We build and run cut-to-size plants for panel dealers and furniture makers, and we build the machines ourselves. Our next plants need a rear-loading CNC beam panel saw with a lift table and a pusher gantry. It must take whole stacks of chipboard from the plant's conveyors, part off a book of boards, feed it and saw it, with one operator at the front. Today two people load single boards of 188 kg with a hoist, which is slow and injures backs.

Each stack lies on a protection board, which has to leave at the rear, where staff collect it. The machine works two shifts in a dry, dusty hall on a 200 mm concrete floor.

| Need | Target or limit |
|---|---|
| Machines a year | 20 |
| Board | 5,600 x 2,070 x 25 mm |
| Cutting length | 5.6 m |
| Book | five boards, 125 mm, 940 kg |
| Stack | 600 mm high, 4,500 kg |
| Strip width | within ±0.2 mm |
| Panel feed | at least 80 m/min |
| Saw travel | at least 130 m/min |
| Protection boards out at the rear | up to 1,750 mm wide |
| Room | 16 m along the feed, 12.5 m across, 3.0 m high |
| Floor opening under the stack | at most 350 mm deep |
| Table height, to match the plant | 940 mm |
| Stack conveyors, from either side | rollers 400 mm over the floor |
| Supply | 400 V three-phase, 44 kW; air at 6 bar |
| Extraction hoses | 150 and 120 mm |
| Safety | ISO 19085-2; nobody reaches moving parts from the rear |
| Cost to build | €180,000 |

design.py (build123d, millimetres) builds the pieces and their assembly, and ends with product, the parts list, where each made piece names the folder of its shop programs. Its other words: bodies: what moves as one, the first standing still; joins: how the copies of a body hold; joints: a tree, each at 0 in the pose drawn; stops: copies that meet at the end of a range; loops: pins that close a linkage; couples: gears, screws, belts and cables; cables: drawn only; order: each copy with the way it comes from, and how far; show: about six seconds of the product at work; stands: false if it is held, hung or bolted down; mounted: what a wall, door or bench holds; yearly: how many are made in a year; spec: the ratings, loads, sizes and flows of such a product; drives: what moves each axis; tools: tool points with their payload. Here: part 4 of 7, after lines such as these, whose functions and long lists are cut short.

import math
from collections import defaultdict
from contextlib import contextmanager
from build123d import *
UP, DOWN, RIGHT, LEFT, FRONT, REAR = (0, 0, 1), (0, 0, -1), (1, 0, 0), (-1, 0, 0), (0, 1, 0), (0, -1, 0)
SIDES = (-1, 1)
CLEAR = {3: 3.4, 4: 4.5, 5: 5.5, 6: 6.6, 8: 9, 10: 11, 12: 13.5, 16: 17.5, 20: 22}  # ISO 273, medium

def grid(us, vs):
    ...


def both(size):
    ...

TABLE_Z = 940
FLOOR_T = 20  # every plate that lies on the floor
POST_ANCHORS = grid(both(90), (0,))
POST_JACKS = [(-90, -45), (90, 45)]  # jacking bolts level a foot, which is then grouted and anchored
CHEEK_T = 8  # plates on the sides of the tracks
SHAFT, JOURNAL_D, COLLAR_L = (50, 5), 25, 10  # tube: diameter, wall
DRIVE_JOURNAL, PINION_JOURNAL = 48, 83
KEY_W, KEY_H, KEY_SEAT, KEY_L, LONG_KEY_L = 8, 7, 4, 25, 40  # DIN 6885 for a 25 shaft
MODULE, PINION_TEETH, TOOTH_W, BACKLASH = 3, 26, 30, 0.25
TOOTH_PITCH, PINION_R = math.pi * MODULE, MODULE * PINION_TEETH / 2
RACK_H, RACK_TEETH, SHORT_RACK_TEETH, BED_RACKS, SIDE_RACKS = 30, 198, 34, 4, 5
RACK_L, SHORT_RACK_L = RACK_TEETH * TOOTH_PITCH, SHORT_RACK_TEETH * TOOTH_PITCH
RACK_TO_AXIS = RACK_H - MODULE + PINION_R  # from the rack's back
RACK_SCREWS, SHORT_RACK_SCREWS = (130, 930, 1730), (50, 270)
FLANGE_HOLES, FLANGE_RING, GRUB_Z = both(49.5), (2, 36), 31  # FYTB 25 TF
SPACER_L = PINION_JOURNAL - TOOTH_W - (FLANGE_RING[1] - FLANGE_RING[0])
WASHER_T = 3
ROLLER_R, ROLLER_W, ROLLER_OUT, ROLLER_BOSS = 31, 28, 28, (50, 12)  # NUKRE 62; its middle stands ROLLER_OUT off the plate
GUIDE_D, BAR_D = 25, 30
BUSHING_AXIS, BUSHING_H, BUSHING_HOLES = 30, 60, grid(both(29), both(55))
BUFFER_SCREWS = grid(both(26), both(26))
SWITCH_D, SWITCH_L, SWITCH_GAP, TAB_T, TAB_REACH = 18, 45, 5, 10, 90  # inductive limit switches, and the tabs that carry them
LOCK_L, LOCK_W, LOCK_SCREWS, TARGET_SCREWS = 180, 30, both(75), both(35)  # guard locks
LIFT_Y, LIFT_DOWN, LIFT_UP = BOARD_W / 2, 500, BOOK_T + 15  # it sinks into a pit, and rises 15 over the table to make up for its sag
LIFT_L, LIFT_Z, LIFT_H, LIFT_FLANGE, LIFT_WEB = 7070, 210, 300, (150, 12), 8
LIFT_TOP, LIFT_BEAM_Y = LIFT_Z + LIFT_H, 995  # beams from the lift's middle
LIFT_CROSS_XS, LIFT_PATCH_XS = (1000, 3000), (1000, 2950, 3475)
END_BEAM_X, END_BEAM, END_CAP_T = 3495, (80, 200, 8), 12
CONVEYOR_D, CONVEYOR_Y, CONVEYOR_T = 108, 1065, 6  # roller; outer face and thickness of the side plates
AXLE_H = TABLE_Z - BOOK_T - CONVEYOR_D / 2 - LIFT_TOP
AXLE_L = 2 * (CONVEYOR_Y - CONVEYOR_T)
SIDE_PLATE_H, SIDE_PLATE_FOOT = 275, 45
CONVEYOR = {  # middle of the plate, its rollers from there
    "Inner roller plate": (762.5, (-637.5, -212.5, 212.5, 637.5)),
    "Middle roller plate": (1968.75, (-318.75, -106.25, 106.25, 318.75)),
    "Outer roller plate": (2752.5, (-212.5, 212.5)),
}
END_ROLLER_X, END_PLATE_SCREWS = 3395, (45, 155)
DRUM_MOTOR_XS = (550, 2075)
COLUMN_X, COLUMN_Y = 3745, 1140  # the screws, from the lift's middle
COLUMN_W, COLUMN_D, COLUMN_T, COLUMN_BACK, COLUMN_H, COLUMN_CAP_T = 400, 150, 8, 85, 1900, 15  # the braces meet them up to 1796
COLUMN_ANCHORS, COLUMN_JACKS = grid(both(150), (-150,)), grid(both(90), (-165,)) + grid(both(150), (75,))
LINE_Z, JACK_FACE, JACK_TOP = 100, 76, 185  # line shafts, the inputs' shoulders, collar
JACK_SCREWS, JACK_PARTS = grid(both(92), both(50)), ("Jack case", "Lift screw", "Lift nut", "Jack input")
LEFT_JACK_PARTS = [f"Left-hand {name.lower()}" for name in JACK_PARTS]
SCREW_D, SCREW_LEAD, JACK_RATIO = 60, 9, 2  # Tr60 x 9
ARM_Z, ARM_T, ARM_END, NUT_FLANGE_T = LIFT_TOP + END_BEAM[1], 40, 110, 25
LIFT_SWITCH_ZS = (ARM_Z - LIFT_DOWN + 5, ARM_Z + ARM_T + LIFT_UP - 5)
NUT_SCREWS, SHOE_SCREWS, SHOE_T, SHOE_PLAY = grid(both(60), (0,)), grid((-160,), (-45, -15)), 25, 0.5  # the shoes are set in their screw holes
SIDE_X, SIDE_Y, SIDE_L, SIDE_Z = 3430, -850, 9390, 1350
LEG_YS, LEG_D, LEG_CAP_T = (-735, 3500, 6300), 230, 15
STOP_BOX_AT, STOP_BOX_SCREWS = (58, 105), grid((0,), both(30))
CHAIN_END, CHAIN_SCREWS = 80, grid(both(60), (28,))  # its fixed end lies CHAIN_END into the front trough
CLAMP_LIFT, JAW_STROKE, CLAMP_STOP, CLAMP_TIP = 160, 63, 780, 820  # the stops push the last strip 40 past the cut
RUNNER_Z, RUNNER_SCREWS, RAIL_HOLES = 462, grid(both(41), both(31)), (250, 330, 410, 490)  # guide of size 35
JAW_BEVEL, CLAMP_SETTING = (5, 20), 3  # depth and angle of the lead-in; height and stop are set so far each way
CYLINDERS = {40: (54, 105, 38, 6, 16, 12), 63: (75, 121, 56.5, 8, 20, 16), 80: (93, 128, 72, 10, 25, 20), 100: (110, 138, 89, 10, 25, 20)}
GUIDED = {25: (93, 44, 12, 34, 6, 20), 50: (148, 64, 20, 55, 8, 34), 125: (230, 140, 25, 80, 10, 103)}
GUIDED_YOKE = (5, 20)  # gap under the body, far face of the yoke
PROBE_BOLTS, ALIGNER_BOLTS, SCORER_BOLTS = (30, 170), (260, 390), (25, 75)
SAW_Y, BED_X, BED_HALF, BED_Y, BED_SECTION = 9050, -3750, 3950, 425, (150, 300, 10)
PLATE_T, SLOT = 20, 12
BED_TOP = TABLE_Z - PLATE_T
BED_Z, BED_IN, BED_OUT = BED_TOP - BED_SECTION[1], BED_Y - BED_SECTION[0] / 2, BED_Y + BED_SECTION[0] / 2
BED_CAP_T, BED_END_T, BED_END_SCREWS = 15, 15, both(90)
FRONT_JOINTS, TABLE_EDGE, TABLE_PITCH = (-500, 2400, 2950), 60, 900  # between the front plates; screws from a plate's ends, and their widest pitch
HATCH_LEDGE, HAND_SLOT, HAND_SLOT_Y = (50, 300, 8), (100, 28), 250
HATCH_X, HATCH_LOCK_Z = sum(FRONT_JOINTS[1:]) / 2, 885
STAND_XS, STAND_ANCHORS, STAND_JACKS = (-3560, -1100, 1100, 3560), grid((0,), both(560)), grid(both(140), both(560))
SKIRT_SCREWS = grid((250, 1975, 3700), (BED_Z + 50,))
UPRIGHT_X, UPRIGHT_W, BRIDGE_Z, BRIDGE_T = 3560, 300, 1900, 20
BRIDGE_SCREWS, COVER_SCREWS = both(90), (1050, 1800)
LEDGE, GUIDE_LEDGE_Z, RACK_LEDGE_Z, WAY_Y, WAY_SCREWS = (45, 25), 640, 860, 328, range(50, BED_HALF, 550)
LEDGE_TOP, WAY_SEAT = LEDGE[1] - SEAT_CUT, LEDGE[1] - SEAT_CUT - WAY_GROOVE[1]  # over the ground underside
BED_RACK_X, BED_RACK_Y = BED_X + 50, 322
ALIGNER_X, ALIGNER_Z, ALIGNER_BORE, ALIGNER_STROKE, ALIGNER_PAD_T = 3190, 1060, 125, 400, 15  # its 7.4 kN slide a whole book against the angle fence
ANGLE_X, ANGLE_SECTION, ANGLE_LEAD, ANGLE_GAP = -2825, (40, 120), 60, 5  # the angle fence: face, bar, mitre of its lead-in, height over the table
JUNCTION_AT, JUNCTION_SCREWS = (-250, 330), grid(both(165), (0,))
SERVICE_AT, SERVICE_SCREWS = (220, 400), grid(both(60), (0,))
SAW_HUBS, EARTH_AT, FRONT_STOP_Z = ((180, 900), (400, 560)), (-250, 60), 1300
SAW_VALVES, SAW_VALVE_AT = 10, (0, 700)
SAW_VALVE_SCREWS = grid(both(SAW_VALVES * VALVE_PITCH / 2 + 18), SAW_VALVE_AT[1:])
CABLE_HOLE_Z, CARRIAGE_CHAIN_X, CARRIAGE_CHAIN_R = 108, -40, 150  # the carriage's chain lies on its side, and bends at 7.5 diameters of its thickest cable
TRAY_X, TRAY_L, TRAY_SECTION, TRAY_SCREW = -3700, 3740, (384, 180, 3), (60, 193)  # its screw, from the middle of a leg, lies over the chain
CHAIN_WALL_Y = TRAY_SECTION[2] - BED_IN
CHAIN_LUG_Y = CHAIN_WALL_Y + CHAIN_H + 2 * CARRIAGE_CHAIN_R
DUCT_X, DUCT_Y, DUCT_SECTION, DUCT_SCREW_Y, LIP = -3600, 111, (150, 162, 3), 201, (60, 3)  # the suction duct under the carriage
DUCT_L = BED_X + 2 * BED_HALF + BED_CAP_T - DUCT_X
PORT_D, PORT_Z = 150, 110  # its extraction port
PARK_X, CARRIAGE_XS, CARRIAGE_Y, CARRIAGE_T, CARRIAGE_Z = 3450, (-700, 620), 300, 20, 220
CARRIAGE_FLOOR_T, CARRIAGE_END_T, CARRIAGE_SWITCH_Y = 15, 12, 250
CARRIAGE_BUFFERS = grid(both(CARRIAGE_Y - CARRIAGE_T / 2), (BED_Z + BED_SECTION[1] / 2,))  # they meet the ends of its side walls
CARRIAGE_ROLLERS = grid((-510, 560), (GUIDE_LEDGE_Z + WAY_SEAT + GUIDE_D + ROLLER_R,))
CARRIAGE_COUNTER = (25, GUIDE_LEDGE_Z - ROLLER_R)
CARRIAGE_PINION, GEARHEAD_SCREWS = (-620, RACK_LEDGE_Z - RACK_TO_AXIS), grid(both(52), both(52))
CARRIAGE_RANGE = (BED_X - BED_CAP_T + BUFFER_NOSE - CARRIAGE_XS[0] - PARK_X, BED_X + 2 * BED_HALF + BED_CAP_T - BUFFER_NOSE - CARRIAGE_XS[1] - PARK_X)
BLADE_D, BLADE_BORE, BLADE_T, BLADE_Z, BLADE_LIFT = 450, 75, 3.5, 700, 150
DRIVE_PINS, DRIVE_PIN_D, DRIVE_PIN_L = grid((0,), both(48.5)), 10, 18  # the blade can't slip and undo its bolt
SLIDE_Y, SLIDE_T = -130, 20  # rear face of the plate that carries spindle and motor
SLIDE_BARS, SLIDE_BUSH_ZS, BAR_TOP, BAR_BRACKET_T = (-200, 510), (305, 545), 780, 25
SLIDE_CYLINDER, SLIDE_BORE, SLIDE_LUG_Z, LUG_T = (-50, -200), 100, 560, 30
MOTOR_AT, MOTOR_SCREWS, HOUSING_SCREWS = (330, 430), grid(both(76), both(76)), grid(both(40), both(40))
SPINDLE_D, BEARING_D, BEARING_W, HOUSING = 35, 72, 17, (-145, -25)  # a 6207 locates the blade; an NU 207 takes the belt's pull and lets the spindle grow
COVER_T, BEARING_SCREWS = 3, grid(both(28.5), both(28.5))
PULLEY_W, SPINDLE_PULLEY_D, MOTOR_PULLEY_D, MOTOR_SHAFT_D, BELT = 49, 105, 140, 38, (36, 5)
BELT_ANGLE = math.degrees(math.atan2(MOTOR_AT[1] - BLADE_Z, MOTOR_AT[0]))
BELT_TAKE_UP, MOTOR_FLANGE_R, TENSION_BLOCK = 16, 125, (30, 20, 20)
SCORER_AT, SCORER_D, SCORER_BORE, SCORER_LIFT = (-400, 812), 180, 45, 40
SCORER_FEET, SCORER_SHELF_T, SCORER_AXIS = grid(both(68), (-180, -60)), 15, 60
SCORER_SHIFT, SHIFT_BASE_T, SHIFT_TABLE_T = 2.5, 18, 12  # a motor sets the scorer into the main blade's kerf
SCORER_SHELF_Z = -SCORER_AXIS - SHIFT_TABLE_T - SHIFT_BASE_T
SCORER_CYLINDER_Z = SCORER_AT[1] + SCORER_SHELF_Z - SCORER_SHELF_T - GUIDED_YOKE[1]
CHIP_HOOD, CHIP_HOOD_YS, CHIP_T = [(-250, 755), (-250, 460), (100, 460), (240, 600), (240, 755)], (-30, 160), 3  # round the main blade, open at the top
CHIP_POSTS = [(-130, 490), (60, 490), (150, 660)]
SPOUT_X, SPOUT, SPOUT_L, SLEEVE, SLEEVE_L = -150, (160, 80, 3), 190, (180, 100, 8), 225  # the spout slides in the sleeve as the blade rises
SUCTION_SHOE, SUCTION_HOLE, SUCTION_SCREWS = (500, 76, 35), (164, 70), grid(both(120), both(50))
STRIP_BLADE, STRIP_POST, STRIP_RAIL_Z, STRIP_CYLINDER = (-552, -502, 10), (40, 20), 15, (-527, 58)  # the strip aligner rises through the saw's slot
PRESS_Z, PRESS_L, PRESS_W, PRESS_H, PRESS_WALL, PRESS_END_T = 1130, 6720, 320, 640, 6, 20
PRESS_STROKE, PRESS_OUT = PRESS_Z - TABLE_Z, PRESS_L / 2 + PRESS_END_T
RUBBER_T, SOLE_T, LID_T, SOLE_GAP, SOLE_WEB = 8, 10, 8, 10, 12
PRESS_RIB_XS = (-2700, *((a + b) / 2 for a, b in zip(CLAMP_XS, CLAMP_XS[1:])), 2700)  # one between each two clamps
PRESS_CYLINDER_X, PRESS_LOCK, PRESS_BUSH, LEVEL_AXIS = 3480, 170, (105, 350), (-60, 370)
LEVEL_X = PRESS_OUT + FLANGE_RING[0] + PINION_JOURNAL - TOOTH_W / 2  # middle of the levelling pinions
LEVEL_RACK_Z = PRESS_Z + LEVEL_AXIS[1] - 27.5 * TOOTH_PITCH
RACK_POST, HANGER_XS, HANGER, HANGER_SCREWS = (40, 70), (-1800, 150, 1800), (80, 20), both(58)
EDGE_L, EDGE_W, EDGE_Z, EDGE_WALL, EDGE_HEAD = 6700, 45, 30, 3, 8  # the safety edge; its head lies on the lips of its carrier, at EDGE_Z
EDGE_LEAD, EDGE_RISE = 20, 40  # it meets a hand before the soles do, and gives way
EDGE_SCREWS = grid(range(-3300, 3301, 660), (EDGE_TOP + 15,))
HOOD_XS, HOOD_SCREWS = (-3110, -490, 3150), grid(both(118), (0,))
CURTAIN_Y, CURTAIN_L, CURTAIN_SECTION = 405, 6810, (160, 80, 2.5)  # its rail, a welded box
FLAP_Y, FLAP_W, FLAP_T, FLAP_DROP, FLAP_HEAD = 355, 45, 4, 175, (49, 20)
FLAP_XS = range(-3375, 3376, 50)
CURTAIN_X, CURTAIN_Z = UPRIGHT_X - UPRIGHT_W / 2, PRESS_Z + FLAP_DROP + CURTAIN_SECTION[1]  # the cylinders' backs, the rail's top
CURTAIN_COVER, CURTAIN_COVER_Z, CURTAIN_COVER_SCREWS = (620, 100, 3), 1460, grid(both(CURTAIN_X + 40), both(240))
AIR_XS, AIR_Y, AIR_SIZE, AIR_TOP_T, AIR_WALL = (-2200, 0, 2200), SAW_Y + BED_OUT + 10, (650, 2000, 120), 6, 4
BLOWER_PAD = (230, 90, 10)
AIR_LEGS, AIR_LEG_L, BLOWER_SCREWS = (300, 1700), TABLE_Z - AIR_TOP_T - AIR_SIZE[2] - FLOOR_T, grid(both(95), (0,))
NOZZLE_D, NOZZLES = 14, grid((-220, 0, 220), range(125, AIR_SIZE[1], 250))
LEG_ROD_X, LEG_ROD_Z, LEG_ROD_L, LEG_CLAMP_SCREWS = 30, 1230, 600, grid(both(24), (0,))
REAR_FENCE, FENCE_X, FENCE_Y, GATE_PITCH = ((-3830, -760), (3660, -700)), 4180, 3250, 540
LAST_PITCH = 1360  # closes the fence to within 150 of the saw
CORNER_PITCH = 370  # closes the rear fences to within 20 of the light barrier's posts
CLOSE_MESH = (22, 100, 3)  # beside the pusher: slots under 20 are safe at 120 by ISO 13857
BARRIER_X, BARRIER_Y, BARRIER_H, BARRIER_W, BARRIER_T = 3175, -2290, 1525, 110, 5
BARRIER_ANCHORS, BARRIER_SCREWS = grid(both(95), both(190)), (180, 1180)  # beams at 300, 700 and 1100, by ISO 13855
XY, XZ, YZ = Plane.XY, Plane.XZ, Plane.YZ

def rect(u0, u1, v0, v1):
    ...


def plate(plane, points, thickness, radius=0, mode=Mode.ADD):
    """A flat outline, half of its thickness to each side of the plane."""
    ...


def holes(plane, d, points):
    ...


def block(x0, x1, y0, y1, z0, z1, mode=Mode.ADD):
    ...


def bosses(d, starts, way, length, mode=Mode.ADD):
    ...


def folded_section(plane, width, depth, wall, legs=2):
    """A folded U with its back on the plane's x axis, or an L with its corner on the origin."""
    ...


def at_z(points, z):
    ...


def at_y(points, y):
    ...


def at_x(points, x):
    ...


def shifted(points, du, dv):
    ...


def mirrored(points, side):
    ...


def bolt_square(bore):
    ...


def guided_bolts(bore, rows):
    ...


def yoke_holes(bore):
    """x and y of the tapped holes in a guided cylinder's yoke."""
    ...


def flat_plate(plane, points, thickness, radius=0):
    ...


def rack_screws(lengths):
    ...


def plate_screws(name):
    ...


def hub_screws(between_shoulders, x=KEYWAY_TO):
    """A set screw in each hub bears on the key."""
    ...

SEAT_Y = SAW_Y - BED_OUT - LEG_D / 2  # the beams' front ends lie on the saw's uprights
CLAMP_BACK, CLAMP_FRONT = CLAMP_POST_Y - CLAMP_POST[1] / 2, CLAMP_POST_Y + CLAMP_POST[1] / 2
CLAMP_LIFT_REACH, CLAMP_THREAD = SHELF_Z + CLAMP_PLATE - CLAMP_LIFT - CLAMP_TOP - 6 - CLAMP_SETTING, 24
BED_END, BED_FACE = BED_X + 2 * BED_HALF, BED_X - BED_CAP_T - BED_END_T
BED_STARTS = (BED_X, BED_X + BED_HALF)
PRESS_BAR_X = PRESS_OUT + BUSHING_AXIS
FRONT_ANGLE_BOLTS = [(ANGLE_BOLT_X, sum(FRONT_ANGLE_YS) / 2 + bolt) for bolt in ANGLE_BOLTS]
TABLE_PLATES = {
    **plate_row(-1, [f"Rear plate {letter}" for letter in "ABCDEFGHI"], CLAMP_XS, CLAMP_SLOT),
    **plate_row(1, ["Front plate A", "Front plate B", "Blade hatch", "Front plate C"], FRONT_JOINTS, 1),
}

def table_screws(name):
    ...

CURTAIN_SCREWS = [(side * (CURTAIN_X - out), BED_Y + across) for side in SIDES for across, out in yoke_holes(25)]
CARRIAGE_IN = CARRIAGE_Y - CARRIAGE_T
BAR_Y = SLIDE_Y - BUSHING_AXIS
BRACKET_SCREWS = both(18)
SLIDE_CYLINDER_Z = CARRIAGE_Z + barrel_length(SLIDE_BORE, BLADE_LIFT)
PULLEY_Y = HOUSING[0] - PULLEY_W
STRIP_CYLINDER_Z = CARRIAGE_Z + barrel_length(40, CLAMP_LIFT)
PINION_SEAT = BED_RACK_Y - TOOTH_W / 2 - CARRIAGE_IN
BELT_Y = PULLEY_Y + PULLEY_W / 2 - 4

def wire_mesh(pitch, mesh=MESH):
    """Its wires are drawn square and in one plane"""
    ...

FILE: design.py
def make_gate_mesh():
    return wire_mesh(GATE_PITCH, CLOSE_MESH)


def make_last_mesh():
    return wire_mesh(LAST_PITCH, CLOSE_MESH)


def make_corner_mesh():
    return wire_mesh(CORNER_PITCH)


def make_barrier_foot():
    with BuildPart() as part:
        plate(XY, rect(-135, 170, -240, 240), FLOOR_T, 10)  # its outer side carries the fence's last post
        holes(XY, CLEAR[16], BARRIER_ANCHORS)
    return part.part


def make_barrier_post():
    """A folded channel, open toward the other post."""
    with BuildPart() as part:
        extrude(folded_section(Plane((BARRIER_W / 2, 0, 0), x_dir=FRONT, z_dir=UP), BARRIER_W, BARRIER_W - 10, BARRIER_T), BARRIER_H - FLOOR_T)
        holes(YZ, 5, grid((0,), BARRIER_SCREWS))
    return part.part


def make_barrier_gusset():
    return flat_plate(YZ, [(0, 0), (130, 0), (130, 15), (15, 190), (0, 190)], CHEEK_T)


def make_light_barrier():
    low, high = BARRIER_SCREWS
    with BuildPart() as part:
        block(-4, 0, -18, 18, low - 15, high + 15)
        block(-45, 0, -20, 20, low + 15, high - 15)
        bosses(24, at_x(grid((0,), range(low + 100, high, 400)), -45), LEFT, 3)
        holes(YZ, CLEAR[5], grid((0,), BARRIER_SCREWS))
    return part.part


# ---------------------------------------------------------------- Placing, joining and the order of assembly

PLACES, BODIES = defaultdict(list), defaultdict(list, frame=[])
JOINS, JOINTS, STOPS, LOOPS, COUPLES, DRIVES, ORDER, MOUNTED, CABLES = ([] for _ in range(9))
STACK = [{"frame": Location(), "body": "frame", "steps": ORDER}]
NAMED = {}


def located(place):
    return place if isinstance(place, Location) else Pos(*place)


def facing(point, way, across=None):
    """A place whose z points along way and whose x along across."""
    return Plane(point, x_dir=across, z_dir=way).location


def flipped(side):
    """Turns a flat piece over for the left side."""
    return Rot(0, 180 * (side < 0), 0)


def half_turn(side):
    return Rot(0, 0, 180 * (side < 0))


def point_of(point):
    return [round(v, 4) for v in (STACK[-1]["frame"] * Pos(*point)).position]


def way_of(way):
    frame = STACK[-1]["frame"]
    return [round(v, 6) for v in (frame * Pos(*way)).position - frame.position]


def step(names, way, travel):
    if isinstance(way, list):
        how = {"path": [way_of(move) for move in way]}
    else:
        how = {"in_place": way} if isinstance(way, str) else {"from": way_of(way), "travel": travel}
    STACK[-1]["steps"].append({"put": names, **how})


def place_copy(piece, place, body=None, **joins):
    PLACES[piece].append(STACK[-1]["frame"] * located(place))
    name = f"{piece}-{len(PLACES[piece])}"
    BODIES[body or STACK[-1]["body"]].append(name)
    for how, others in joins.items():
        join(name, others, how)
    return name


def join(name, others, how):
    JOINS.extend([name, other, how] for other in ([others] if isinstance(others, str) else others))


def put(piece, place=(0, 0, 0), way=UP, travel=300, body=None, **joins):
    """One copy, which comes from way and is joined to the copies named."""
    name = place_copy(piece, place, body, **joins)
    step([name], way, travel)
    return name


def put_all(piece, places, way=UP, travel=300, **joins):
    names = [place_copy(piece, place, **joins) for place in places]
    step(names, way, travel)
    return names


def put_unit(parts, way, travel=300):
    """The parts of one bought unit: (piece, place, body)."""
    names = [place_copy(*part) for part in parts]
    step(names, way, travel)
    return names


def screws(piece, seats, way, travel=None):
    """Screws whose heads bear at seats and look along way."""
    return put_all(piece, [facing(seat, way) for seat in seats], way, travel or int(piece.rpartition("x")[2]) + 15)


def on_floor(piece, place, anchors, jacks=()):
    with within(place):
        name = put(piece, (0, 0, FLOOR_T / 2))
        jacking_bolts(jacks)
        MOUNTED.extend([name, *put_all("Anchor", at_z(anchors, FLOOR_T), UP, 60)])
    return name


def jacking_bolts(points):
    """Their tips stand on the floor."""
    if points:
        screws("Hex bolt M16x40", at_z(points, 40), UP)


@contextmanager
def within(place=(0, 0, 0), body=None, way=None, travel=300):
    """Sizes count from place; with a way, what is put here is built aside and comes in as one."""
    outer = STACK[-1]
    STACK.append({"frame": outer["frame"] * located(place), "body": body or outer["body"], "steps": [] if way else outer["steps"]})
    yield
    inner = STACK.pop()
    if way:
        title = inner["steps"][0].get("put", [inner["steps"][0].get("group")])[0].lstrip("@") + " group"
        outer["steps"].append({"group": title, "steps": inner["steps"]})
        step(["@" + title], way, travel)


def numbered(kind):
    return f"{kind} {1 + sum(j['name'].rpartition(' ')[0] == kind for j in JOINTS)}"

def joint(name, kind, at, axis, on=None, **more):
    """The body that it moves has the joint's name."""
    JOINTS.append({"name": name, "type": kind, "on": on or STACK[-1]["body"], "moves": name, "at": point_of(at), "axis": way_of(axis), **more})
    return name


def stops(name, low, high):
    limits = next(j["range"] for j in JOINTS if j["name"] == name)
    STOPS.extend({"joint": name, "at": at, "between": list(pair)} for at, pair in zip(limits, (low, high)))


def drive(name, by, rated, peak, speed, brake=False):
    DRIVES.append({"joint": name, "by": by, "rated": rated, "peak": peak, "speed": speed, "brake": brake})


def air_drive(name, unit, bore, speed, draws=False, count=1, brake=False):
    """Cylinders at 6 bar: nine tenths of the force can be used, and the piston is the stop at both ends. draws: the load is lifted by the rod's side."""
    rod = CYLINDERS[bore][4] if bore in CYLINDERS else GUIDED[bore][2]
    force = round(count * 0.6 * math.pi * (bore**2 - draws * rod**2) / 4)
    drive(name, unit, round(0.9 * force), force, speed, brake)
    stops(name, unit, unit)


def couple(follows, driver, between, **more):
    COUPLES.append({"follows": follows, "drive": driver, "between": between, **more})


def pusher_shaft(length):
    """Welded, along z, from the keyed stub's shoulder at 0 to the pinion stub's at length."""
    tube, inner = put("Pusher shaft", (0, 0, COLLAR_L)), facing((0, 0, 0), DOWN, RIGHT)
    stubs = put("Drive stub", inner, DOWN, 60, weld=tube), put("Pinion stub", (0, 0, length), UP, 60, weld=tube)
    put("Long key", inner * Pos(JOURNAL_D / 2 - KEY_SEAT, 0, DRIVE_JOURNAL / 2), RIGHT, 20, press=stubs[0])
    return stubs


def keyed(stub, hub):
    join(stub, hub, "press")  # the stub slides into the hollow shaft and drives by its key


def flange_bearing(place, body):
    """The ring slides on and is locked by its grub screws, of which one is drawn"""
    with within(place):
        with within(way=UP, travel=160):
            put_unit([("Flange bearing", (0, 0, 0), None), ("Flange bearing ring", (0, 0, 0), body)], UP)
            put("Set screw M6x6", facing((0, JOURNAL_D / 2 + 6, GRUB_Z), FRONT), FRONT, 40, body)
        screws("Hex bolt M10x25", at_z(grid(FLANGE_HOLES, (0,)), 13), UP)


def locked_pinion(place, shaft, body, spacer=True):
    """place: the pinion's inner face, its x along a tooth."""
    with within(place, body):
        if spacer:
            put("Pinion spacer", (0, 0, -SPACER_L), UP, 160)
        pinion = put("Pinion", (0, 0, 0), UP, 130)
        put("Locking set", (0, 0, TOOTH_W), UP, 100, press=[shaft, pinion])
    return pinion


def track_roller(kind, seat, way, grooved, wall):
    name = joint(numbered(kind), "hinge", Vector(seat) + Vector(way) * ROLLER_OUT, way)
    pieces = ("Grooved roller stud", "Grooved roller ring") if grooved else ("Roller stud", "Roller ring")
    put_unit([(pieces[0], facing(seat, way), None), (pieces[1], facing(seat, way), name)], way, 70)
    put("Roller nut", facing(Vector(seat) - Vector(way) * wall, -Vector(way)), -Vector(way), 30)


def chain_bracket(screw):
    put("Chain bracket")
    screws(screw, at_z(CHAIN_SCREWS, 4), UP)


def sensor_hub(place):
    with within(place):
        put("Sensor hub", way=FRONT, travel=40)
        screws("Cap screw M6x16", at_y(LEG_CLAMP_SCREWS, 6), FRONT)


def limit_switch(place, wall):
    """place: the switch's face, which looks along -z; its tab is welded to the wall at -x."""
    with within(place * Pos(0, 0, TAB_T)), within(way=RIGHT, travel=200):
        put("Switch tab", weld=wall)
        put("Limit switch", travel=20)


def guard_lock(place):
    with within(place):
        lock = put("Guard lock", way=FRONT, travel=60)
        screws("Cap screw M6x40", at_y(grid(LOCK_SCREWS, (0,)), LOCK_W), FRONT)
    return lock


def stop_button(place):
    with within(place):
        put("Stop box", way=REAR)
        screws("Cap screw M4x14", at_y(STOP_BOX_SCREWS, -6), REAR, 80)
        put("Stop button", facing((0, -56, 0), REAR), REAR, 50)


def guided_unit_on(name, pieces, bore, rows, screw):
    """Drawn in, on the face y = 0."""
    unit = put_unit([(pieces[0], (0, 0, 0), None), (pieces[1], (0, 0, 0), name)], FRONT, 100)
    screws(screw, at_y(guided_bolts(bore, rows), GUIDED[bore][1]), FRONT)
    return unit


def guided_cylinder(name, pieces, bore, stroke, rows, screw, speed=150):
    joint(name, "slide", (0, GUIDED[bore][1] / 2, 0), DOWN, range=[0, stroke])
    air_drive(name, guided_unit_on(name, pieces, bore, rows, screw), bore, speed)


# ---------------------------------------------------------------- The saw


def build_bed():
    feet = [on_floor("Bed foot", (x, 0, 0), STAND_ANCHORS, STAND_JACKS) for x in STAND_XS]
    for side in SIDES:
        y = side * BED_Y
        legs = [put("Rear bed leg" if side < 0 else "Bed leg", (x, y, FLOOR_T), weld=foot) for x, foot in zip(STAND_XS, feet)]
        row = "Rear" if side < 0 else "Front"
        beams = [put(f"{row} left bed beam", (BED_X, y, BED_Z), weld=legs[:2])]
        beams.append(put(f"{row} right bed beam", (BED_STARTS[1], y, BED_Z), weld=[*legs[2:], beams[0]]))
        for x, way, beam in zip((BED_X - BED_CAP_T / 2, BED_END + BED_CAP_T / 2), (LEFT, RIGHT), beams):
            put("Bed cap", facing((x, y, BED_Z + BED_SECTION[1] / 2), way, UP), way, weld=beam)
        for start, beam in zip(BED_STARTS, beams):
            with within(Pos(start + BED_HALF * (side < 0), side * BED_IN, GUIDE_LEDGE_Z) * half_turn(side)):
                put("Guide ledge", (0, 0, 0), REAR, 100, weld=beam)
        if side > 0:
            for i in range(2):
                put("Rack ledge", (BED_RACK_X + 2 * i * RACK_L, BED_IN, RACK_LEDGE_Z), REAR, 100, weld=beams[: i + 1])
        for end, beam in zip(SIDES, beams):
            post = put(f"{row} upright", (end * UPRIGHT_X, y, BED_TOP), weld=beam)
            put("Bed cap", (end * UPRIGHT_X, y, BRIDGE_Z - BED_CAP_T / 2), weld=post)
            if side < 0:
                seat = put("Leg cap", (end * SIDE_X, SEAT_Y - SAW_Y, SIDE_Z - LEG_CAP_T / 2), REAR, weld=post)
                put("Seat gusset", (end * (SIDE_X + 10), -BED_OUT, SIDE_Z - LEG_CAP_T), REAR, weld=[post, seat])
    for side in SIDES:
        for start in BED_STARTS:
            with within(Pos(start + BED_HALF * (side < 0), side * BED_IN, GUIDE_LEDGE_Z) * half_turn(side)):
                put("Carriage guide bar", facing((0, WAY_Y - BED_IN, WAY_SEAT + GUIDE_D / 2), DOWN, FRONT), [(0, 0, 10), (0, -100, 0)])
                screws("Flat screw M8x35", at_z(grid(WAY_SCREWS, (WAY_Y - BED_IN,)), 0), DOWN)
    NAMED["bed rack"] = put("Bed rack", facing((BED_RACK_X, BED_RACK_Y, RACK_LEDGE_Z), UP, REAR), REAR, 100)
    screws("Cap screw M8x35", at_z(grid([BED_RACK_X + x for x in rack_screws(BED_RACKS)], (BED_RACK_Y,)), RACK_LEDGE_Z + LEDGE_TOP), UP)
    NAMED["duct"] = put("Suction duct", (0, DUCT_Y, FLOOR_T), travel=1000)
    screws("Cap screw M6x16", at_z(grid(STAND_XS, (DUCT_SCREW_Y,)), FLOOR_T + DUCT_SECTION[2]), UP)
    for i in range(2):
        put("Chain tray", (TRAY_X + i * TRAY_L, TRAY_SECTION[0] / 2 - BED_IN, FLOOR_T), [(0, 0, 200), (0, 160, 0), (0, 0, 800)])
    screws("Cap screw M6x12", at_y(shifted(grid(STAND_XS, (0,)), *TRAY_SCREW), CHAIN_WALL_Y), FRONT)
    with within(facing((STAND_XS[1], CHAIN_WALL_Y, CABLE_HOLE_Z), FRONT, DOWN)):
        chain_bracket("Cap screw M6x16")


def build_main_saw():
    """The slide with its motor, spindle, belt and blade."""
    slide = put("Saw slide", (0, SLIDE_Y + SLIDE_T / 2, 0))
    put("Saw lug", facing((*SLIDE_CYLINDER, SLIDE_LUG_Z), UP, REAR), REAR, weld=slide)
    tensioner = Pos(MOTOR_AT[0], SLIDE_Y + SLIDE_T + TENSION_BLOCK[1] / 2, MOTOR_AT[1]) * Rot(0, -90 - BELT_ANGLE, 0) * Pos(0, 0, MOTOR_FLANGE_R)
    put("Tension block", tensioner * Pos(0, 0, 25), FRONT, weld=slide)
    for x, z in grid(SLIDE_BARS, SLIDE_BUSH_ZS):
        put("Ball bushing", Pos(x, SLIDE_Y, z) * Rot(0, 0, 180), REAR)
        screws("Cap screw M8x75", at_y(shifted(BUSHING_HOLES, x, z), SLIDE_Y - BUSHING_H), REAR)
    joint("main blade", "hinge", (0, 0, BLADE_Z), FRONT)
    joint("saw motor", "hinge", (MOTOR_AT[0], 0, MOTOR_AT[1]), FRONT)
    face, pulleys = SLIDE_Y + SLIDE_T, []
    with within(facing((0, 0, BLADE_Z), FRONT, RIGHT)):
        with within(way=UP):
            put("Spindle housing")
            rings = []
            for bearing, z, way in (("Spindle bearing", HOUSING[1] - BEARING_W, UP), ("Pulley bearing", HOUSING[0], DOWN)):
                if way == DOWN:
                    put("Spindle spacer", way=DOWN, travel=120, body="main blade")
                rings.append(put_unit([(bearing, (0, 0, z), None), (f"{bearing} ring", (0, 0, z), "main blade")], way, 40)[1])
                with within(facing((0, 0, HOUSING[way == UP]), way, RIGHT)):
                    put("Bearing cover", travel=20)
                    screws("Cap screw M4x10", at_z(BEARING_SCREWS, COVER_T), UP)
        screws("Cap screw M8x30", at_z(HOUSING_SCREWS, face + 15), UP)
        with within(body="main blade"):
            spindle = put("Spindle", press=rings)
            put("Key", (JOURNAL_D / 2 - KEY_SEAT, 0, PULLEY_Y + PULLEY_W / 2), RIGHT, 20, press=spindle)
            put_all("Drive pin", at_z(DRIVE_PINS, BLADE_T / 2 + 5 - DRIVE_PIN_L), UP, 30, press=spindle)
            put("Main blade")
            put("Blade flange")
            screws("Hex bolt M16x40", [(0, 0, BLADE_T / 2 + 14)], UP)
    with within(way=DOWN, travel=600):
        rim = put("Chip hood rim")
        back = put("Chip hood back", way=REAR, weld=rim)
        put("Chip hood front", way=FRONT, weld=rim)
        put("Chip spout", (SPOUT_X, DUCT_Y, CHIP_HOOD[1][1] - SPOUT_L), DOWN, weld=rim)
        put_all("Chip hood post", [facing(seat, FRONT) for seat in at_y(CHIP_POSTS, face)], REAR, weld=back)
    screws("Cap screw M8x35", at_y(CHIP_POSTS, SLIDE_Y), REAR)
    with within(facing((MOTOR_AT[0], 0, MOTOR_AT[1]), FRONT, RIGHT)):
        motor = put_unit([("Saw motor", Rot(0, 0, 90), None), ("Saw motor rotor", (0, 0, 0), "saw motor")], UP)
        put_all("Washer M12", at_z(MOTOR_SCREWS, SLIDE_Y - 2.5), DOWN, 20)
        screws("Hex bolt M12x35", at_z(MOTOR_SCREWS, SLIDE_Y - 2.5), DOWN)
    for (x, z), piece, body in (((0, BLADE_Z), "Spindle pulley", "main blade"), (MOTOR_AT, "Motor pulley", "saw motor")):
        with within(facing((x, 0, z), FRONT, RIGHT), body):
            pulleys.append(put(piece, way=DOWN, travel=80))
            put("End washer", (0, 0, PULLEY_Y - WASHER_T), DOWN, 60)
            screws("Hex bolt M8x20", [(0, 0, PULLEY_Y - WASHER_T)], DOWN)
    belt = put("Belt", (0, BELT_Y, BLADE_Z), REAR, 60)  # it goes on with the motor slid in
    with within(tensioner):
        put("Nut M8", (0, 0, 25 + TENSION_BLOCK[2]), UP, 20)
        screws("Hex bolt M8x60", [(0, 0, 60)], UP)
    couple("saw motor", "main blade", pulleys, belt=belt)
    drive("main blade", motor, 50, 125, 3900 * 6, True)  # 21 kW at 2930 rpm, geared up 140 : 105


def build_scorer():
    with within(facing((SCORER_AT[0], -CARRIAGE_IN, SCORER_CYLINDER_Z), DOWN, LEFT)):
        guided_cylinder("scorer lift", ("Scorer cylinder", "Scorer yoke"), 50, SCORER_LIFT, SCORER_BOLTS, "Cap screw M8x80")
    with within((SCORER_AT[0], 0, SCORER_AT[1]), "scorer lift"):
        spindle, guide = facing((0, 0, 0), FRONT, RIGHT), (0, 0, SCORER_SHELF_Z + SHIFT_BASE_T)
        joint("scorer shift", "slide", guide, FRONT, range=list(both(SCORER_SHIFT)))
        joint("scorer", "hinge", (0, 0, 0), FRONT, "scorer shift")
        with within(way=UP):
            put("Scorer shelf", (0, 0, SCORER_SHELF_Z - SCORER_SHELF_T / 2))
            slide = put_unit([("Scorer slide base", guide, None), ("Scorer slide table", guide, "scorer shift")], UP)
            screws("Cap screw M8x30", at_z(SCORER_FEET, SCORER_SHELF_Z - SCORER_SHELF_T), DOWN)
            with within(body="scorer shift"):
                motor = put_unit([("Scorer motor", (0, 0, 0), None), ("Scorer rotor", spindle, "scorer")], UP)
                screws("Cap screw M8x20", at_z(SCORER_FEET, 10 - SCORER_AXIS), UP)
            with within(spindle, "scorer"):
                put("Scoring blade", flipped(-1))  # it turns against the main blade
                put("Scorer flange")
                screws("Hex bolt M10x25", [(0, 0, BLADE_T / 2 + 14)], UP)
        screws("Cap screw M8x25", at_z(shifted(yoke_holes(50), 0, -CARRIAGE_IN), SCORER_SHELF_Z), UP)
    stops("scorer shift", slide, slide)
    drive("scorer shift", slide, 500, 1000, 1, True)
    drive("scorer", motor, 4.9, 12, 4300 * 6)  # 2.2 kW


def build_strip_aligner():
    rail, standing = Pos(CARRIAGE_XS[0], 0, STRIP_RAIL_Z) * Rot(0, 0, -90), facing((*STRIP_CYLINDER, STRIP_CYLINDER_Z), DOWN, LEFT)
    nut_z = STRIP_CYLINDER_Z + CLAMP_LIFT_REACH + CLAMP_SETTING
    with within(rail):
        name = joint("strip aligner", "slide", (0, CLAMP_BACK, RUNNER_Z), UP, range=[0, CLAMP_LIFT])
        put("Runner block", (0, 0, RUNNER_Z), FRONT, 60)
        screws("Cap screw M8x25", at_y(shifted(RUNNER_SCREWS, 0, RUNNER_Z), 12), FRONT)
    air_drive(name, put_unit([("Strip aligner cylinder", standing, None), ("Strip aligner piston", standing, name)], UP, 800), 40, 200)
    screws("Cap screw M6x30", at_z(shifted(bolt_square(40), *STRIP_CYLINDER), CARRIAGE_Z - CARRIAGE_FLOOR_T), DOWN)
    put("Clamp rod nut", (*STRIP_CYLINDER, nut_z), UP, 40, name)
    with within(body=name, way=UP, travel=700):
        blade = put("Strip aligner")
        put("Strip aligner lug", (*STRIP_CYLINDER, nut_z + 6), FRONT, weld=blade)
        with within(rail):
            put("Strip aligner post", way=REAR, weld=blade)
            put("Clamp rail", way=REAR)
            screws("Cap screw M8x35", at_y(grid((0,), RAIL_HOLES), CLAMP_BACK - 17), REAR)


def build_carriage():
    joint("carriage", "slide", (PARK_X, 0, CARRIAGE_ROLLERS[0][1]), RIGHT, range=list(CARRIAGE_RANGE))
    with within((PARK_X, 0, 0), "carriage", RIGHT, 1600):
        low = CARRIAGE_Z - CARRIAGE_FLOOR_T
        floor = put("Carriage floor", (0, 0, low + CARRIAGE_FLOOR_T / 2))
        walls = [put(piece, (0, side * (CARRIAGE_Y - CARRIAGE_T / 2), 0), weld=floor) for side, piece in zip(SIDES, ("Carriage rear", "Carriage front"))]
        for side, wall in zip(SIDES, walls):
            put_all("Roller boss", [facing(seat, (0, side, 0)) for seat in at_y((*CARRIAGE_ROLLERS, CARRIAGE_COUNTER), side * CARRIAGE_Y)], (0, side, 0), weld=wall)
        for side, x in zip(SIDES, CARRIAGE_XS):
            put("Carriage end", (x + side * CARRIAGE_END_T / 2, 0, 0), (side, 0, 0), weld=[floor, *walls])
        put("Chip sleeve", (SPOUT_X, DUCT_Y, CARRIAGE_Z), UP, 700, weld=floor)
        put("Chain lug", (CARRIAGE_CHAIN_X, CHAIN_LUG_Y, 0), DOWN, weld=floor)
        with within(facing((CARRIAGE_CHAIN_X, CHAIN_LUG_Y, CABLE_HOLE_Z), REAR, UP)):
            chain_bracket("Cap screw M6x12")
        put("Suction shoe", (SPOUT_X, DUCT_Y, low), DOWN)
        screws("Cap screw M6x16", at_z(shifted(SUCTION_SCREWS, SPOUT_X, DUCT_Y), low - 4), DOWN)
        build_strip_aligner()
        for side in SIDES:
            for x, z in (*CARRIAGE_ROLLERS, CARRIAGE_COUNTER):
                track_roller("carriage roller", (x, side * CARRIAGE_Y, z), (0, side, 0), side < 0 and z > GUIDE_LEDGE_Z, CARRIAGE_T)
        joint("blade lift", "slide", (0, BAR_Y, SLIDE_BUSH_ZS[0]), UP, range=[0, BLADE_LIFT])
        standing = facing((*SLIDE_CYLINDER, SLIDE_CYLINDER_Z), DOWN, REAR)
        air_drive("blade lift", put_unit([("Saw cylinder", standing, None), ("Saw piston", standing, "blade lift")], UP, 800), SLIDE_BORE, 150)
        screws("Cap screw M10x30", at_z(shifted(bolt_square(SLIDE_BORE), *SLIDE_CYLINDER), low), DOWN)
        build_scorer()
        with within(body="blade lift", way=UP, travel=700):
            build_main_saw()
        put("Rod nut", (*SLIDE_CYLINDER, SLIDE_LUG_Z + LUG_T), [(0, 0, 30), (-80, 0, 0)], body="blade lift")
        for x in SLIDE_BARS:
            put("Saw guide bar", (x, BAR_Y, CARRIAGE_Z), UP, 700)
            screws("Cap screw M10x35", [(x, BAR_Y, low)], DOWN)
            put("Bar bracket", (x, BAR_Y, BAR_TOP))
            screws("Cap screw M10x45", [(x, BAR_Y, BAR_TOP + BAR_BRACKET_T)], UP)
            screws("Cap screw M8x35", at_y(grid([x + hole for hole in BRACKET_SCREWS], (BAR_TOP + BAR_BRACKET_T / 2,)), -CARRIAGE_Y), REAR)
    x, z = CARRIAGE_PINION
    with within((PARK_X, 0, 0), "carriage"):
        joint("carriage pinion", "hinge", (x, BED_RACK_Y, z), FRONT)
        flange = facing((x, CARRIAGE_IN, z), FRONT, UP)
        off_gap = (PARK_X + x - BED_RACK_X) % TOOTH_PITCH - TOOTH_PITCH / 2
        meshing = flange * Rot(0, 0, -math.degrees(off_gap / PINION_R))
        with within(way=[(0, -90, 0), (0, 0, 400)]):
            servo = put_unit([("Carriage servo", flange, None), ("Carriage servo output", meshing, "carriage pinion")], UP)
            pinion = locked_pinion(meshing * Pos(0, 0, PINION_SEAT), servo[1], "carriage pinion", spacer=False)
        screws("Cap screw M8x25", at_y(shifted(GEARHEAD_SCREWS, x, z), CARRIAGE_IN - 12), REAR)
    couple("carriage pinion", "carriage", [pinion, NAMED["bed rack"]], ratio=-math.degrees(1 / PINION_R))
    drive("carriage", servo, 780, 2340, 2450, True)  # 2 kW, 6.4 N m, 5 : 1
    for side in SIDES:
        put("Duct lip", Pos(DUCT_X + DUCT_L / 2, DUCT_Y, FLOOR_T + DUCT_SECTION[1]) * half_turn(side), RIGHT, 2 * BED_HALF, glue=NAMED["duct"])
    NAMED["carriage wall"] = walls[0]


def close_bed():
    buffers = []
    for side, x, piece in zip(SIDES, (BED_X - BED_CAP_T, BED_END + BED_CAP_T), ("Left bed end", "Right bed end")):
        out, face = (side, 0, 0), x + side * BED_END_T
        with within(way=out):
            end = put(piece, ((x + face) / 2, 0, 0))
            limit_switch(facing((x - side * TAB_REACH, CARRIAGE_SWITCH_Y, CARRIAGE_Z - CARRIAGE_FLOOR_T - SWITCH_GAP), DOWN, (-side, 0, 0)), end)
            if side > 0:
                put("Dust port", facing((face, DUCT_Y, PORT_Z), out), out, weld=end)
        screws("Hex bolt M12x30", at_x(shifted(grid(both(BED_Y), BED_END_SCREWS), 0, BED_Z + BED_SECTION[1] / 2), face), out)
        buffers.append(put_all("Flange buffer", [facing(seat, (-side, 0, 0), UP) for seat in at_x(CARRIAGE_BUFFERS, face)], out, 100)[0])
        screws("Cap screw M8x25", at_x([screw for at in CARRIAGE_BUFFERS for screw in shifted(BUFFER_SCREWS, *at)], face + side * 12), out)
    stops("carriage", *[(NAMED["carriage wall"], buffer) for buffer in buffers])
    for piece, at, seats, screw in (("Junction box", JUNCTION_AT, JUNCTION_SCREWS, "Cap screw M8x12"), ("Air service unit", SERVICE_AT, SERVICE_SCREWS, "Cap screw M6x12")):
        put(piece, (BED_FACE, *at), LEFT)
        screws(screw, at_x(shifted(seats, *at), BED_FACE - 4), LEFT)
    put("Saw valve terminal", Pos(BED_FACE, *SAW_VALVE_AT) * Rot(0, 0, 90), LEFT)
    screws("Cap screw M6x20", at_x(SAW_VALVE_SCREWS, BED_FACE - 12), LEFT)
    for at in SAW_HUBS:
        sensor_hub(Pos(BED_FACE, *at) * Rot(0, 0, 90))
    screws("Hex bolt M8x12", [(BED_FACE, *EARTH_AT)], LEFT)  # the frame's earth; its cable lug is left off
    for start, side in grid(BED_STARTS, SIDES):
        put("Skirt", (start, side * (BED_OUT + 1), 0), [(0, side * 20, 0), (0, 0, 60), (0, side * 300, 0)])
        screws("Cap screw M6x12", at_y(shifted(SKIRT_SCREWS, start, 0), side * (BED_OUT + 2)), (0, side, 0))
    for x in both(UPRIGHT_X):
        stop_button(Pos(x, BED_OUT, FRONT_STOP_Z) * Rot(0, 0, 180))


def build_table():
    ledges = dict(zip(("Front plate B", "Front plate C"), FRONT_JOINTS[1:]))
    for piece in sorted(TABLE_PLATES, key=lambda piece: piece == "Blade hatch"):
        side = TABLE_PLATES[piece][0]
        way = [(0, 0, 200), (0, -side * 150, 0), (0, 0, 1000)]
        if piece in ledges:
            with within((0, 0, TABLE_Z), way=way):
                put("Hatch ledge", (ledges[piece], BED_IN - 10 - HATCH_LEDGE[1] / 2, -PLATE_T - HATCH_LEDGE[2]), DOWN, weld=put(piece))
        else:
            put(piece, (0, 0, TABLE_Z), way)
        screws("Flat screw M10x30", at_z(grid(table_screws(piece), (side * BED_Y,)), TABLE_Z), UP)
    guard_lock((HATCH_X, BED_OUT, HATCH_LOCK_Z))
    with within((HATCH_X, BED_OUT, TABLE_Z - PLATE_T / 2)):
        put("Hatch target", way=FRONT)
        screws("Cap screw M6x45", at_y(grid(TARGET_SCREWS, (0,)), LOCK_W), FRONT)
    angle_fence_on("Front angle fence", TABLE_Z, FRONT_ANGLE_BOLTS)


def angle_fence_on(piece, z, bolts):
    put(piece, (0, 0, z))
    put_all("Wide washer M12", at_z(bolts, z + ANGLE_SECTION[1]), UP, 20)
    screws("Cap screw M12x140", at_z(bolts, z + ANGLE_SECTION[1] + 3), UP)


def build_pressure_beam():
    joint("pressure beam", "slide", (0, 0, PRESS_Z), UP, range=[-PRESS_STROKE, 0], after={"safety edge": EDGE_LEAD})
    y, z = LEVEL_AXIS
    with within((0, 0, PRESS_Z), "pressure beam", UP, 1000):
        joint("levelling shaft", "hinge", (0, y, z), RIGHT)
        soles = [put("Rear sole", (0, 0, RUBBER_T))]
        ribs = put_all("Press rib", [(x, 0, 0) for x in PRESS_RIB_XS], weld=soles[0])
        soles.append(put("Front sole", (0, 0, RUBBER_T), DOWN, weld=ribs))
        walls = [put(piece, (0, side * (PRESS_W - PRESS_WALL) / 2, 0), (0, side, 0), weld=[sole, *ribs]) for side, piece, sole in zip(SIDES, ("Press rear wall", "Press front wall"), soles)]
        lid = put("Press lid", (0, 0, PRESS_H - LID_T / 2), weld=walls)
        for side in SIDES:
            end = put("Press end", (side * (PRESS_L + PRESS_END_T) / 2, 0, 0), (side, 0, 0), weld=[lid, *walls])
            lug = put("Press lug", Pos(side * PRESS_CYLINDER_X, 0, PRESS_H - LUG_T) * half_turn(side), (side, 0, 0), weld=end)
            put_all("Lug gusset", [Pos(side * PRESS_OUT, across, PRESS_H - LUG_T) * half_turn(side) for across in both(32)], (side, 0, 0), weld=[end, lug])
        with within((0, PRESS_W / 2, 0)):
            name = joint("safety edge", "slide", (0, EDGE_W / 2, EDGE_Z), UP, range=[0, EDGE_RISE], holds_by="load")
            edge = put_unit([("Safety edge carrier", (0, 0, 0), None), ("Safety edge", (0, 0, 0), name)], FRONT)
            stops(name, edge, edge)
            screws("Cap screw M4x10", at_y(EDGE_SCREWS, 4), FRONT)
        put_all("Shaft hanger", [(x, y, PRESS_H) for x in HANGER_XS], UP, 350)
        screws("Cap screw M6x30", at_z(shifted(grid(HANGER_XS, HANGER_SCREWS), 0, y), PRESS_H + HANGER[1]), UP)
        for piece, sole in zip(("Rear sole rubber", "Front sole rubber"), soles):
            put(piece, way=DOWN, glue=sole)
        shoulder = PRESS_OUT + FLANGE_RING[0]
        with within((0, y, z), "levelling shaft", RIGHT, PRESS_L + 500):
            plug = put("Shaft plug", facing((0, 0, 0), RIGHT))
            stubs = []
            for side in SIDES:
                out = (side, 0, 0)
                tube = put("Levelling shaft", facing((side * COLLAR_L / 2, 0, 0), out), out, weld=plug)
                stubs.append(put("Pinion stub", facing((side * shoulder, 0, 0), out, REAR), out, weld=tube))
        pinions = []
        for side, stub in zip(SIDES, stubs):
            out = (side, 0, 0)
            flange_bearing(facing((side * PRESS_OUT, y, z), out, UP), "levelling shaft")
            pinions.append(locked_pinion(facing((side * (LEVEL_X - TOOTH_W / 2), y, z), out, REAR), stub, "levelling shaft"))
            put("Ball bushing", Pos(side * PRESS_OUT, *PRESS_BUSH) * Rot(0, 0, -side * 90), out)
            screws("Cap screw M8x75", at_x(shifted(BUSHING_HOLES, *PRESS_BUSH), side * (PRESS_OUT + BUSHING_H)), out)
        for x in HOOD_XS:
            put("Hood", (x, 0, PRESS_H))
            screws("Cap screw M6x12", at_z(shifted(HOOD_SCREWS, x, 0), PRESS_H + 3), UP)
    top, back = BRIDGE_Z + BRIDGE_T, y - RACK_TO_AXIS
    for side, pinion in zip(SIDES, pinions):
        out = (side, 0, 0)
        put("Press guide bar", facing((side * PRESS_BAR_X, PRESS_BUSH[0], BRIDGE_Z), DOWN), UP, 1000)
        with within(way=UP, travel=800):
            bridge = put("Bridge", Pos(side * UPRIGHT_X, 0, BRIDGE_Z + BRIDGE_T / 2) * flipped(side))
            put("Rack post", (side * LEVEL_X, back, LEVEL_RACK_Z), DOWN, weld=bridge)
            at = (side * PRESS_CYLINDER_X, 0, top)
            cylinder = put_unit([("Press cylinder", Pos(*at) * Rot(0, 0, -side * 90), None), ("Press piston", at, "pressure beam")], UP)
            screws("Cap screw M10x35", at_z(shifted(bolt_square(100), *at[:2]), BRIDGE_Z), DOWN)
        screws("Hex bolt M12x35", at_z(shifted(grid(BRIDGE_SCREWS, both(BED_Y)), side * UPRIGHT_X, 0), top), UP)
        screws("Cap screw M10x40", [(side * PRESS_BAR_X, PRESS_BUSH[0], top)], UP)
        put("Rod nut", (*at[:2], PRESS_Z + PRESS_H - LUG_T - 10), DOWN, 40, "pressure beam")
        rack = put("Levelling rack", facing((side * LEVEL_X, back, LEVEL_RACK_Z), REAR, RIGHT), out)
        screws("Cap screw M8x80", at_y(grid((side * LEVEL_X,), [LEVEL_RACK_Z + hole for hole in SHORT_RACK_SCREWS]), back - RACK_POST[1]), REAR)
        x = side * (UPRIGHT_X + UPRIGHT_W / 2)
        put("End cover", (x + side, 0, 0), out)
        screws("Cap screw M6x12", at_x(grid(both(BED_Y), COVER_SCREWS), x + 2 * side), out)
    couple("levelling shaft", "pressure beam", [pinion, rack], ratio=math.degrees(1 / PINION_R))
    air_drive("pressure beam", cylinder, 100, 150, draws=True, count=2, brake=True)  # one at each end, with a rod lock that closes without air


def build_aligner():
    with within(facing((ALIGNER_X, -BED_OUT, ALIGNER_Z), RIGHT, UP)):
        guided_cylinder("aligner", ("Aligner cylinder", "Aligner yoke"), ALIGNER_BORE, ALIGNER_STROKE, ALIGNER_BOLTS, "Cap screw M10x150")
        with within((0, 0, -GUIDED_YOKE[1]), "aligner"):
            put("Aligner pad", way=DOWN)
            screws("Flat screw M10x30", at_z(yoke_holes(ALIGNER_BORE), -ALIGNER_PAD_T), DOWN)


def build_curtain():
    width, height, wall = CURTAIN_SECTION
    joint("curtain", "slide", (0, BED_Y, CURTAIN_Z), DOWN, range=[0, PRESS_STROKE])
    for side in SIDES:
        with within(Pos(side * CURTAIN_X, BED_Y, CURTAIN_Z + GUIDED_YOKE[1]) * Rot(0, 0, side * 90)):
            cylinder = guided_unit_on("curtain", ("Curtain cylinder", "Curtain yoke"), 25, PROBE_BOLTS, "Cap screw M6x55")
    air_drive("curtain", cylinder, 25, 300, draws=True, count=2)
    with within((0, 0, CURTAIN_Z), "curtain"):
        with within(way=[(0, 0, -30), (0, 400, 0)]):
            floor = put("Curtain rail floor", (0, 0, -height))
            walls = put_all("Curtain rail wall", [(0, CURTAIN_Y + y, -height / 2) for y in both((width - wall) / 2)], weld=floor)
            rail = put("Curtain rail", (0, 0, -wall), weld=walls)
            put_all("Curtain flap", at_z(grid(FLAP_XS, (FLAP_Y,)), 0), rests=rail)
        screws("Cap screw M6x12", at_z(CURTAIN_SCREWS, -wall), DOWN, 110)


def cover_curtain():
    with within((0, SAW_Y + BED_OUT, CURTAIN_COVER_Z)):
        with within(way=FRONT):
            cover = put("Curtain cover")
            put_all("Curtain cover rib", [(0, 0, z) for z in both(CURTAIN_COVER[0] / 2 - 10)], FRONT, weld=cover)
        screws("Cap screw M6x12", at_y(CURTAIN_COVER_SCREWS, CURTAIN_COVER[2]), FRONT)


def build_saw():
    with within((0, SAW_Y, 0)):
        build_bed()
        build_carriage()
        close_bed()
        build_table()
        build_pressure_beam()
        build_aligner()
        build_curtain()


def build_front_tables():
    low = TABLE_Z - AIR_TOP_T - AIR_SIZE[2]
    for x in AIR_XS:
        with within((x, AIR_Y + 10, 0)):
            legs = [put("Air table leg", (0, y, FLOOR_T), weld=on_floor("Post foot", (0, y, 0), POST_ANCHORS, POST_JACKS)) for y in AIR_LEGS]
            tray = put("Air tray", (0, 0, low), weld=legs)
            put("Blower pad", (0, AIR_SIZE[1] / 2, low + AIR_WALL + BLOWER_PAD[2] / 2), weld=tray)
            ends = [put("Air tray end", (0, y, low), way, 8, weld=tray) for y, way in ((-2, UP), (AIR_SIZE[1] + 2, FRONT))]
            top = put("Air table top", (0, 0, TABLE_Z - AIR_TOP_T / 2), weld=[tray, *ends])
            put_all("Air nozzle", at_z(NOZZLES, TABLE_Z), UP, 20, press=top)
            put("Blower", (0, AIR_SIZE[1] / 2, low), DOWN, 100)
            screws("Cap screw M8x25", at_z(shifted(BLOWER_SCREWS, 0, AIR_SIZE[1] / 2), low - 8), DOWN)


# ---------------------------------------------------------------- The lift


def line_shaft(piece, length, shoulder, way, body):
    with within(facing(shoulder, way, UP), body, way):
        put(piece)
        screws("Set screw M8x12", hub_screws(length, JOURNAL_D / 2 - KEY_SEAT + KEY_H + 12), RIGHT, 60)

def build_column(side, end, shaft):
    """Open toward its own y. A shaft turns the two jacks that it joins opposite ways, so every other screw is left-handed."""
    hand = side * end
    case, screw, nut, jack_input = JACK_PARTS if hand > 0 else LEFT_JACK_PARTS
    foot = put("Column foot", (0, 0, FLOOR_T / 2))
    jacking_bolts(COLUMN_JACKS)
    channel = put("Column", (0, 0, FLOOR_T), weld=foot)
    put("Column cap", (0, 0, COLUMN_H - COLUMN_CAP_T / 2), weld=channel)
    stop = put("Lift stop", (85, COLUMN_T - COLUMN_BACK + 20, ARM_Z + ARM_T + LIFT_UP), FRONT, weld=channel)
    name = joint(numbered("lift screw"), "hinge", (0, 0, JACK_TOP), UP)
    lines = [(FRONT, shaft, -end), *[((side, 0, 0), "lift shaft", -side)] * (end > 0)]  # the way of each input, its shaft, and that way along the shaft's axis
    inputs = [(jack_input, facing(Vector(way) * JACK_FACE + Vector(0, 0, LINE_Z), -Vector(way), UP), body) for way, body, _ in lines]
    case, screw, nut, *inputs = put_unit([(case, (0, 0, 0), None), (screw, (0, 0, 0), name), (nut, (0, 0, ARM_Z), "lift"), *inputs], FRONT)
    put_all("Cap screw M12x35", at_z(JACK_SCREWS, FLOOR_T + 20), [(0, 0, 200), (0, 300, 0)])
    flange_bearing(Pos(0, 0, COLUMN_H), name)
    for z in LIFT_SWITCH_ZS if side > 0 and end > 0 else ():
        limit_switch(facing((-ARM_END - SWITCH_GAP, COLUMN_T - COLUMN_BACK + TAB_REACH, z), LEFT, FRONT), channel)
    couple(name, "lift", [screw, nut], ratio=-hand * 360 / SCREW_LEAD, unit=True)
    for (_, body, sign), part in zip(lines, inputs):
        couple(body, name, [part, screw], ratio=sign * JACK_RATIO, unit=True)
    MOUNTED.append(foot)
    return {"channel": channel, "stop": stop, "case": case, "nut": nut}


def column_place(side, end):
    return Pos(side * COLUMN_X, end * COLUMN_Y, 0) * half_turn(-end)


def build_lift_frame():
    web_z, arms = LIFT_Z + LIFT_H / 2, {}
    tops, webs = [], []
    for end in SIDES:
        if end > 0:
            crosses = put_all("Lift cross beam", [(side * x, 0, web_z) for side in SIDES for x in LIFT_CROSS_XS], FRONT, weld=webs[0])
        with within(Pos(0, end * LIFT_BEAM_Y, 0) * half_turn(-end), way=(0, end, 0)):
            bottom = put("Lift bottom flange", (0, 0, LIFT_Z + LIFT_FLANGE[1] / 2))
            webs.append(put("Lift web", (0, 0, web_z), weld=bottom))
            tops.append(put("Lift top flange", (0, 0, LIFT_TOP - LIFT_FLANGE[1] / 2), weld=webs[-1]))
            face = (LIFT_WEB - LIFT_FLANGE[0]) / 2 + 6
            put("Lift middle stiffener", (0, face, web_z), REAR, weld=[bottom, tops[-1]])
            put_all("Lift stiffener", [(side * x, face, web_z) for side in SIDES for x in LIFT_PATCH_XS], REAR, weld=[bottom, tops[-1]])
    join(webs[1], crosses, "weld")
    for side in SIDES:
        beam = put("Lift end beam", (side * END_BEAM_X, 0, LIFT_TOP + END_BEAM[1] / 2), weld=tops)
        for end in SIDES:
            put("Lift end cap", (side * END_BEAM_X, end * (AXLE_L - END_CAP_T) / 2, LIFT_TOP), (0, end, 0), weld=beam)
            with within(column_place(side, end) * Pos(0, 0, ARM_Z + ARM_T / 2)):
                arms[side, end] = put("Lift arm", flipped(-side * end), weld=beam)
    for side, end in arms:
        with within(column_place(side, end) * Pos(0, 0, ARM_Z + ARM_T)):
            put("Guide shoe", Pos(0, 0, SHOE_T / 2) * flipped(-side * end))
            put_all("Wide washer M8", at_z(mirrored(SHOE_SCREWS, -side * end), SHOE_T), UP, 20)
            screws("Cap screw M8x45", at_z(mirrored(SHOE_SCREWS, -side * end), SHOE_T + 2), UP)
        y = end * (CONVEYOR_Y - CONVEYOR_T / 2)
        put("End roller plate", Pos(side * END_ROLLER_X, y, LIFT_TOP) * half_turn(side), (0, end, 0))
        screws("Hex bolt M10x16", at_y(grid((side * END_BEAM_X,), [LIFT_TOP + z for z in END_PLATE_SCREWS]), end * CONVEYOR_Y), (0, end, 0))
        for name, (middle, _) in CONVEYOR.items():
            with within(Pos(side * middle, end * CONVEYOR_Y, LIFT_TOP) * half_turn(-end)):
                put("Mirrored roller plate" if name == "Outer roller plate" and side == end else name)
                screws("Hex bolt M10x20", at_z(grid(plate_screws(name), (SIDE_PLATE_FOOT,)), CONVEYOR_T), UP)
    xs = sorted(side * x for side in SIDES for x in (END_ROLLER_X, *(middle + x for middle, rollers in CONVEYOR.values() for x in rollers)))
    for x in xs:
        driven, at = abs(x) in DRUM_MOTOR_XS, facing((x, 0, LIFT_TOP + AXLE_H), FRONT)
        name = joint(numbered("drum motor" if driven else "lift roller"), "hinge", at.position, FRONT)
        pieces = ("Drum motor stator", "Drum motor shell") if driven else ("Conveyor axle", "Conveyor roller")
        unit = put_unit([(pieces[0], at, None), (pieces[1], at, name)], UP)
        if driven:
            drive(name, unit, 60, 120, 210)  # 0.25 kW, 12 m/min
    for end in SIDES:
        screws("Hex bolt M12x25", at_y(grid(xs, (LIFT_TOP + AXLE_H,)), end * CONVEYOR_Y), (0, end, 0))
    return arms
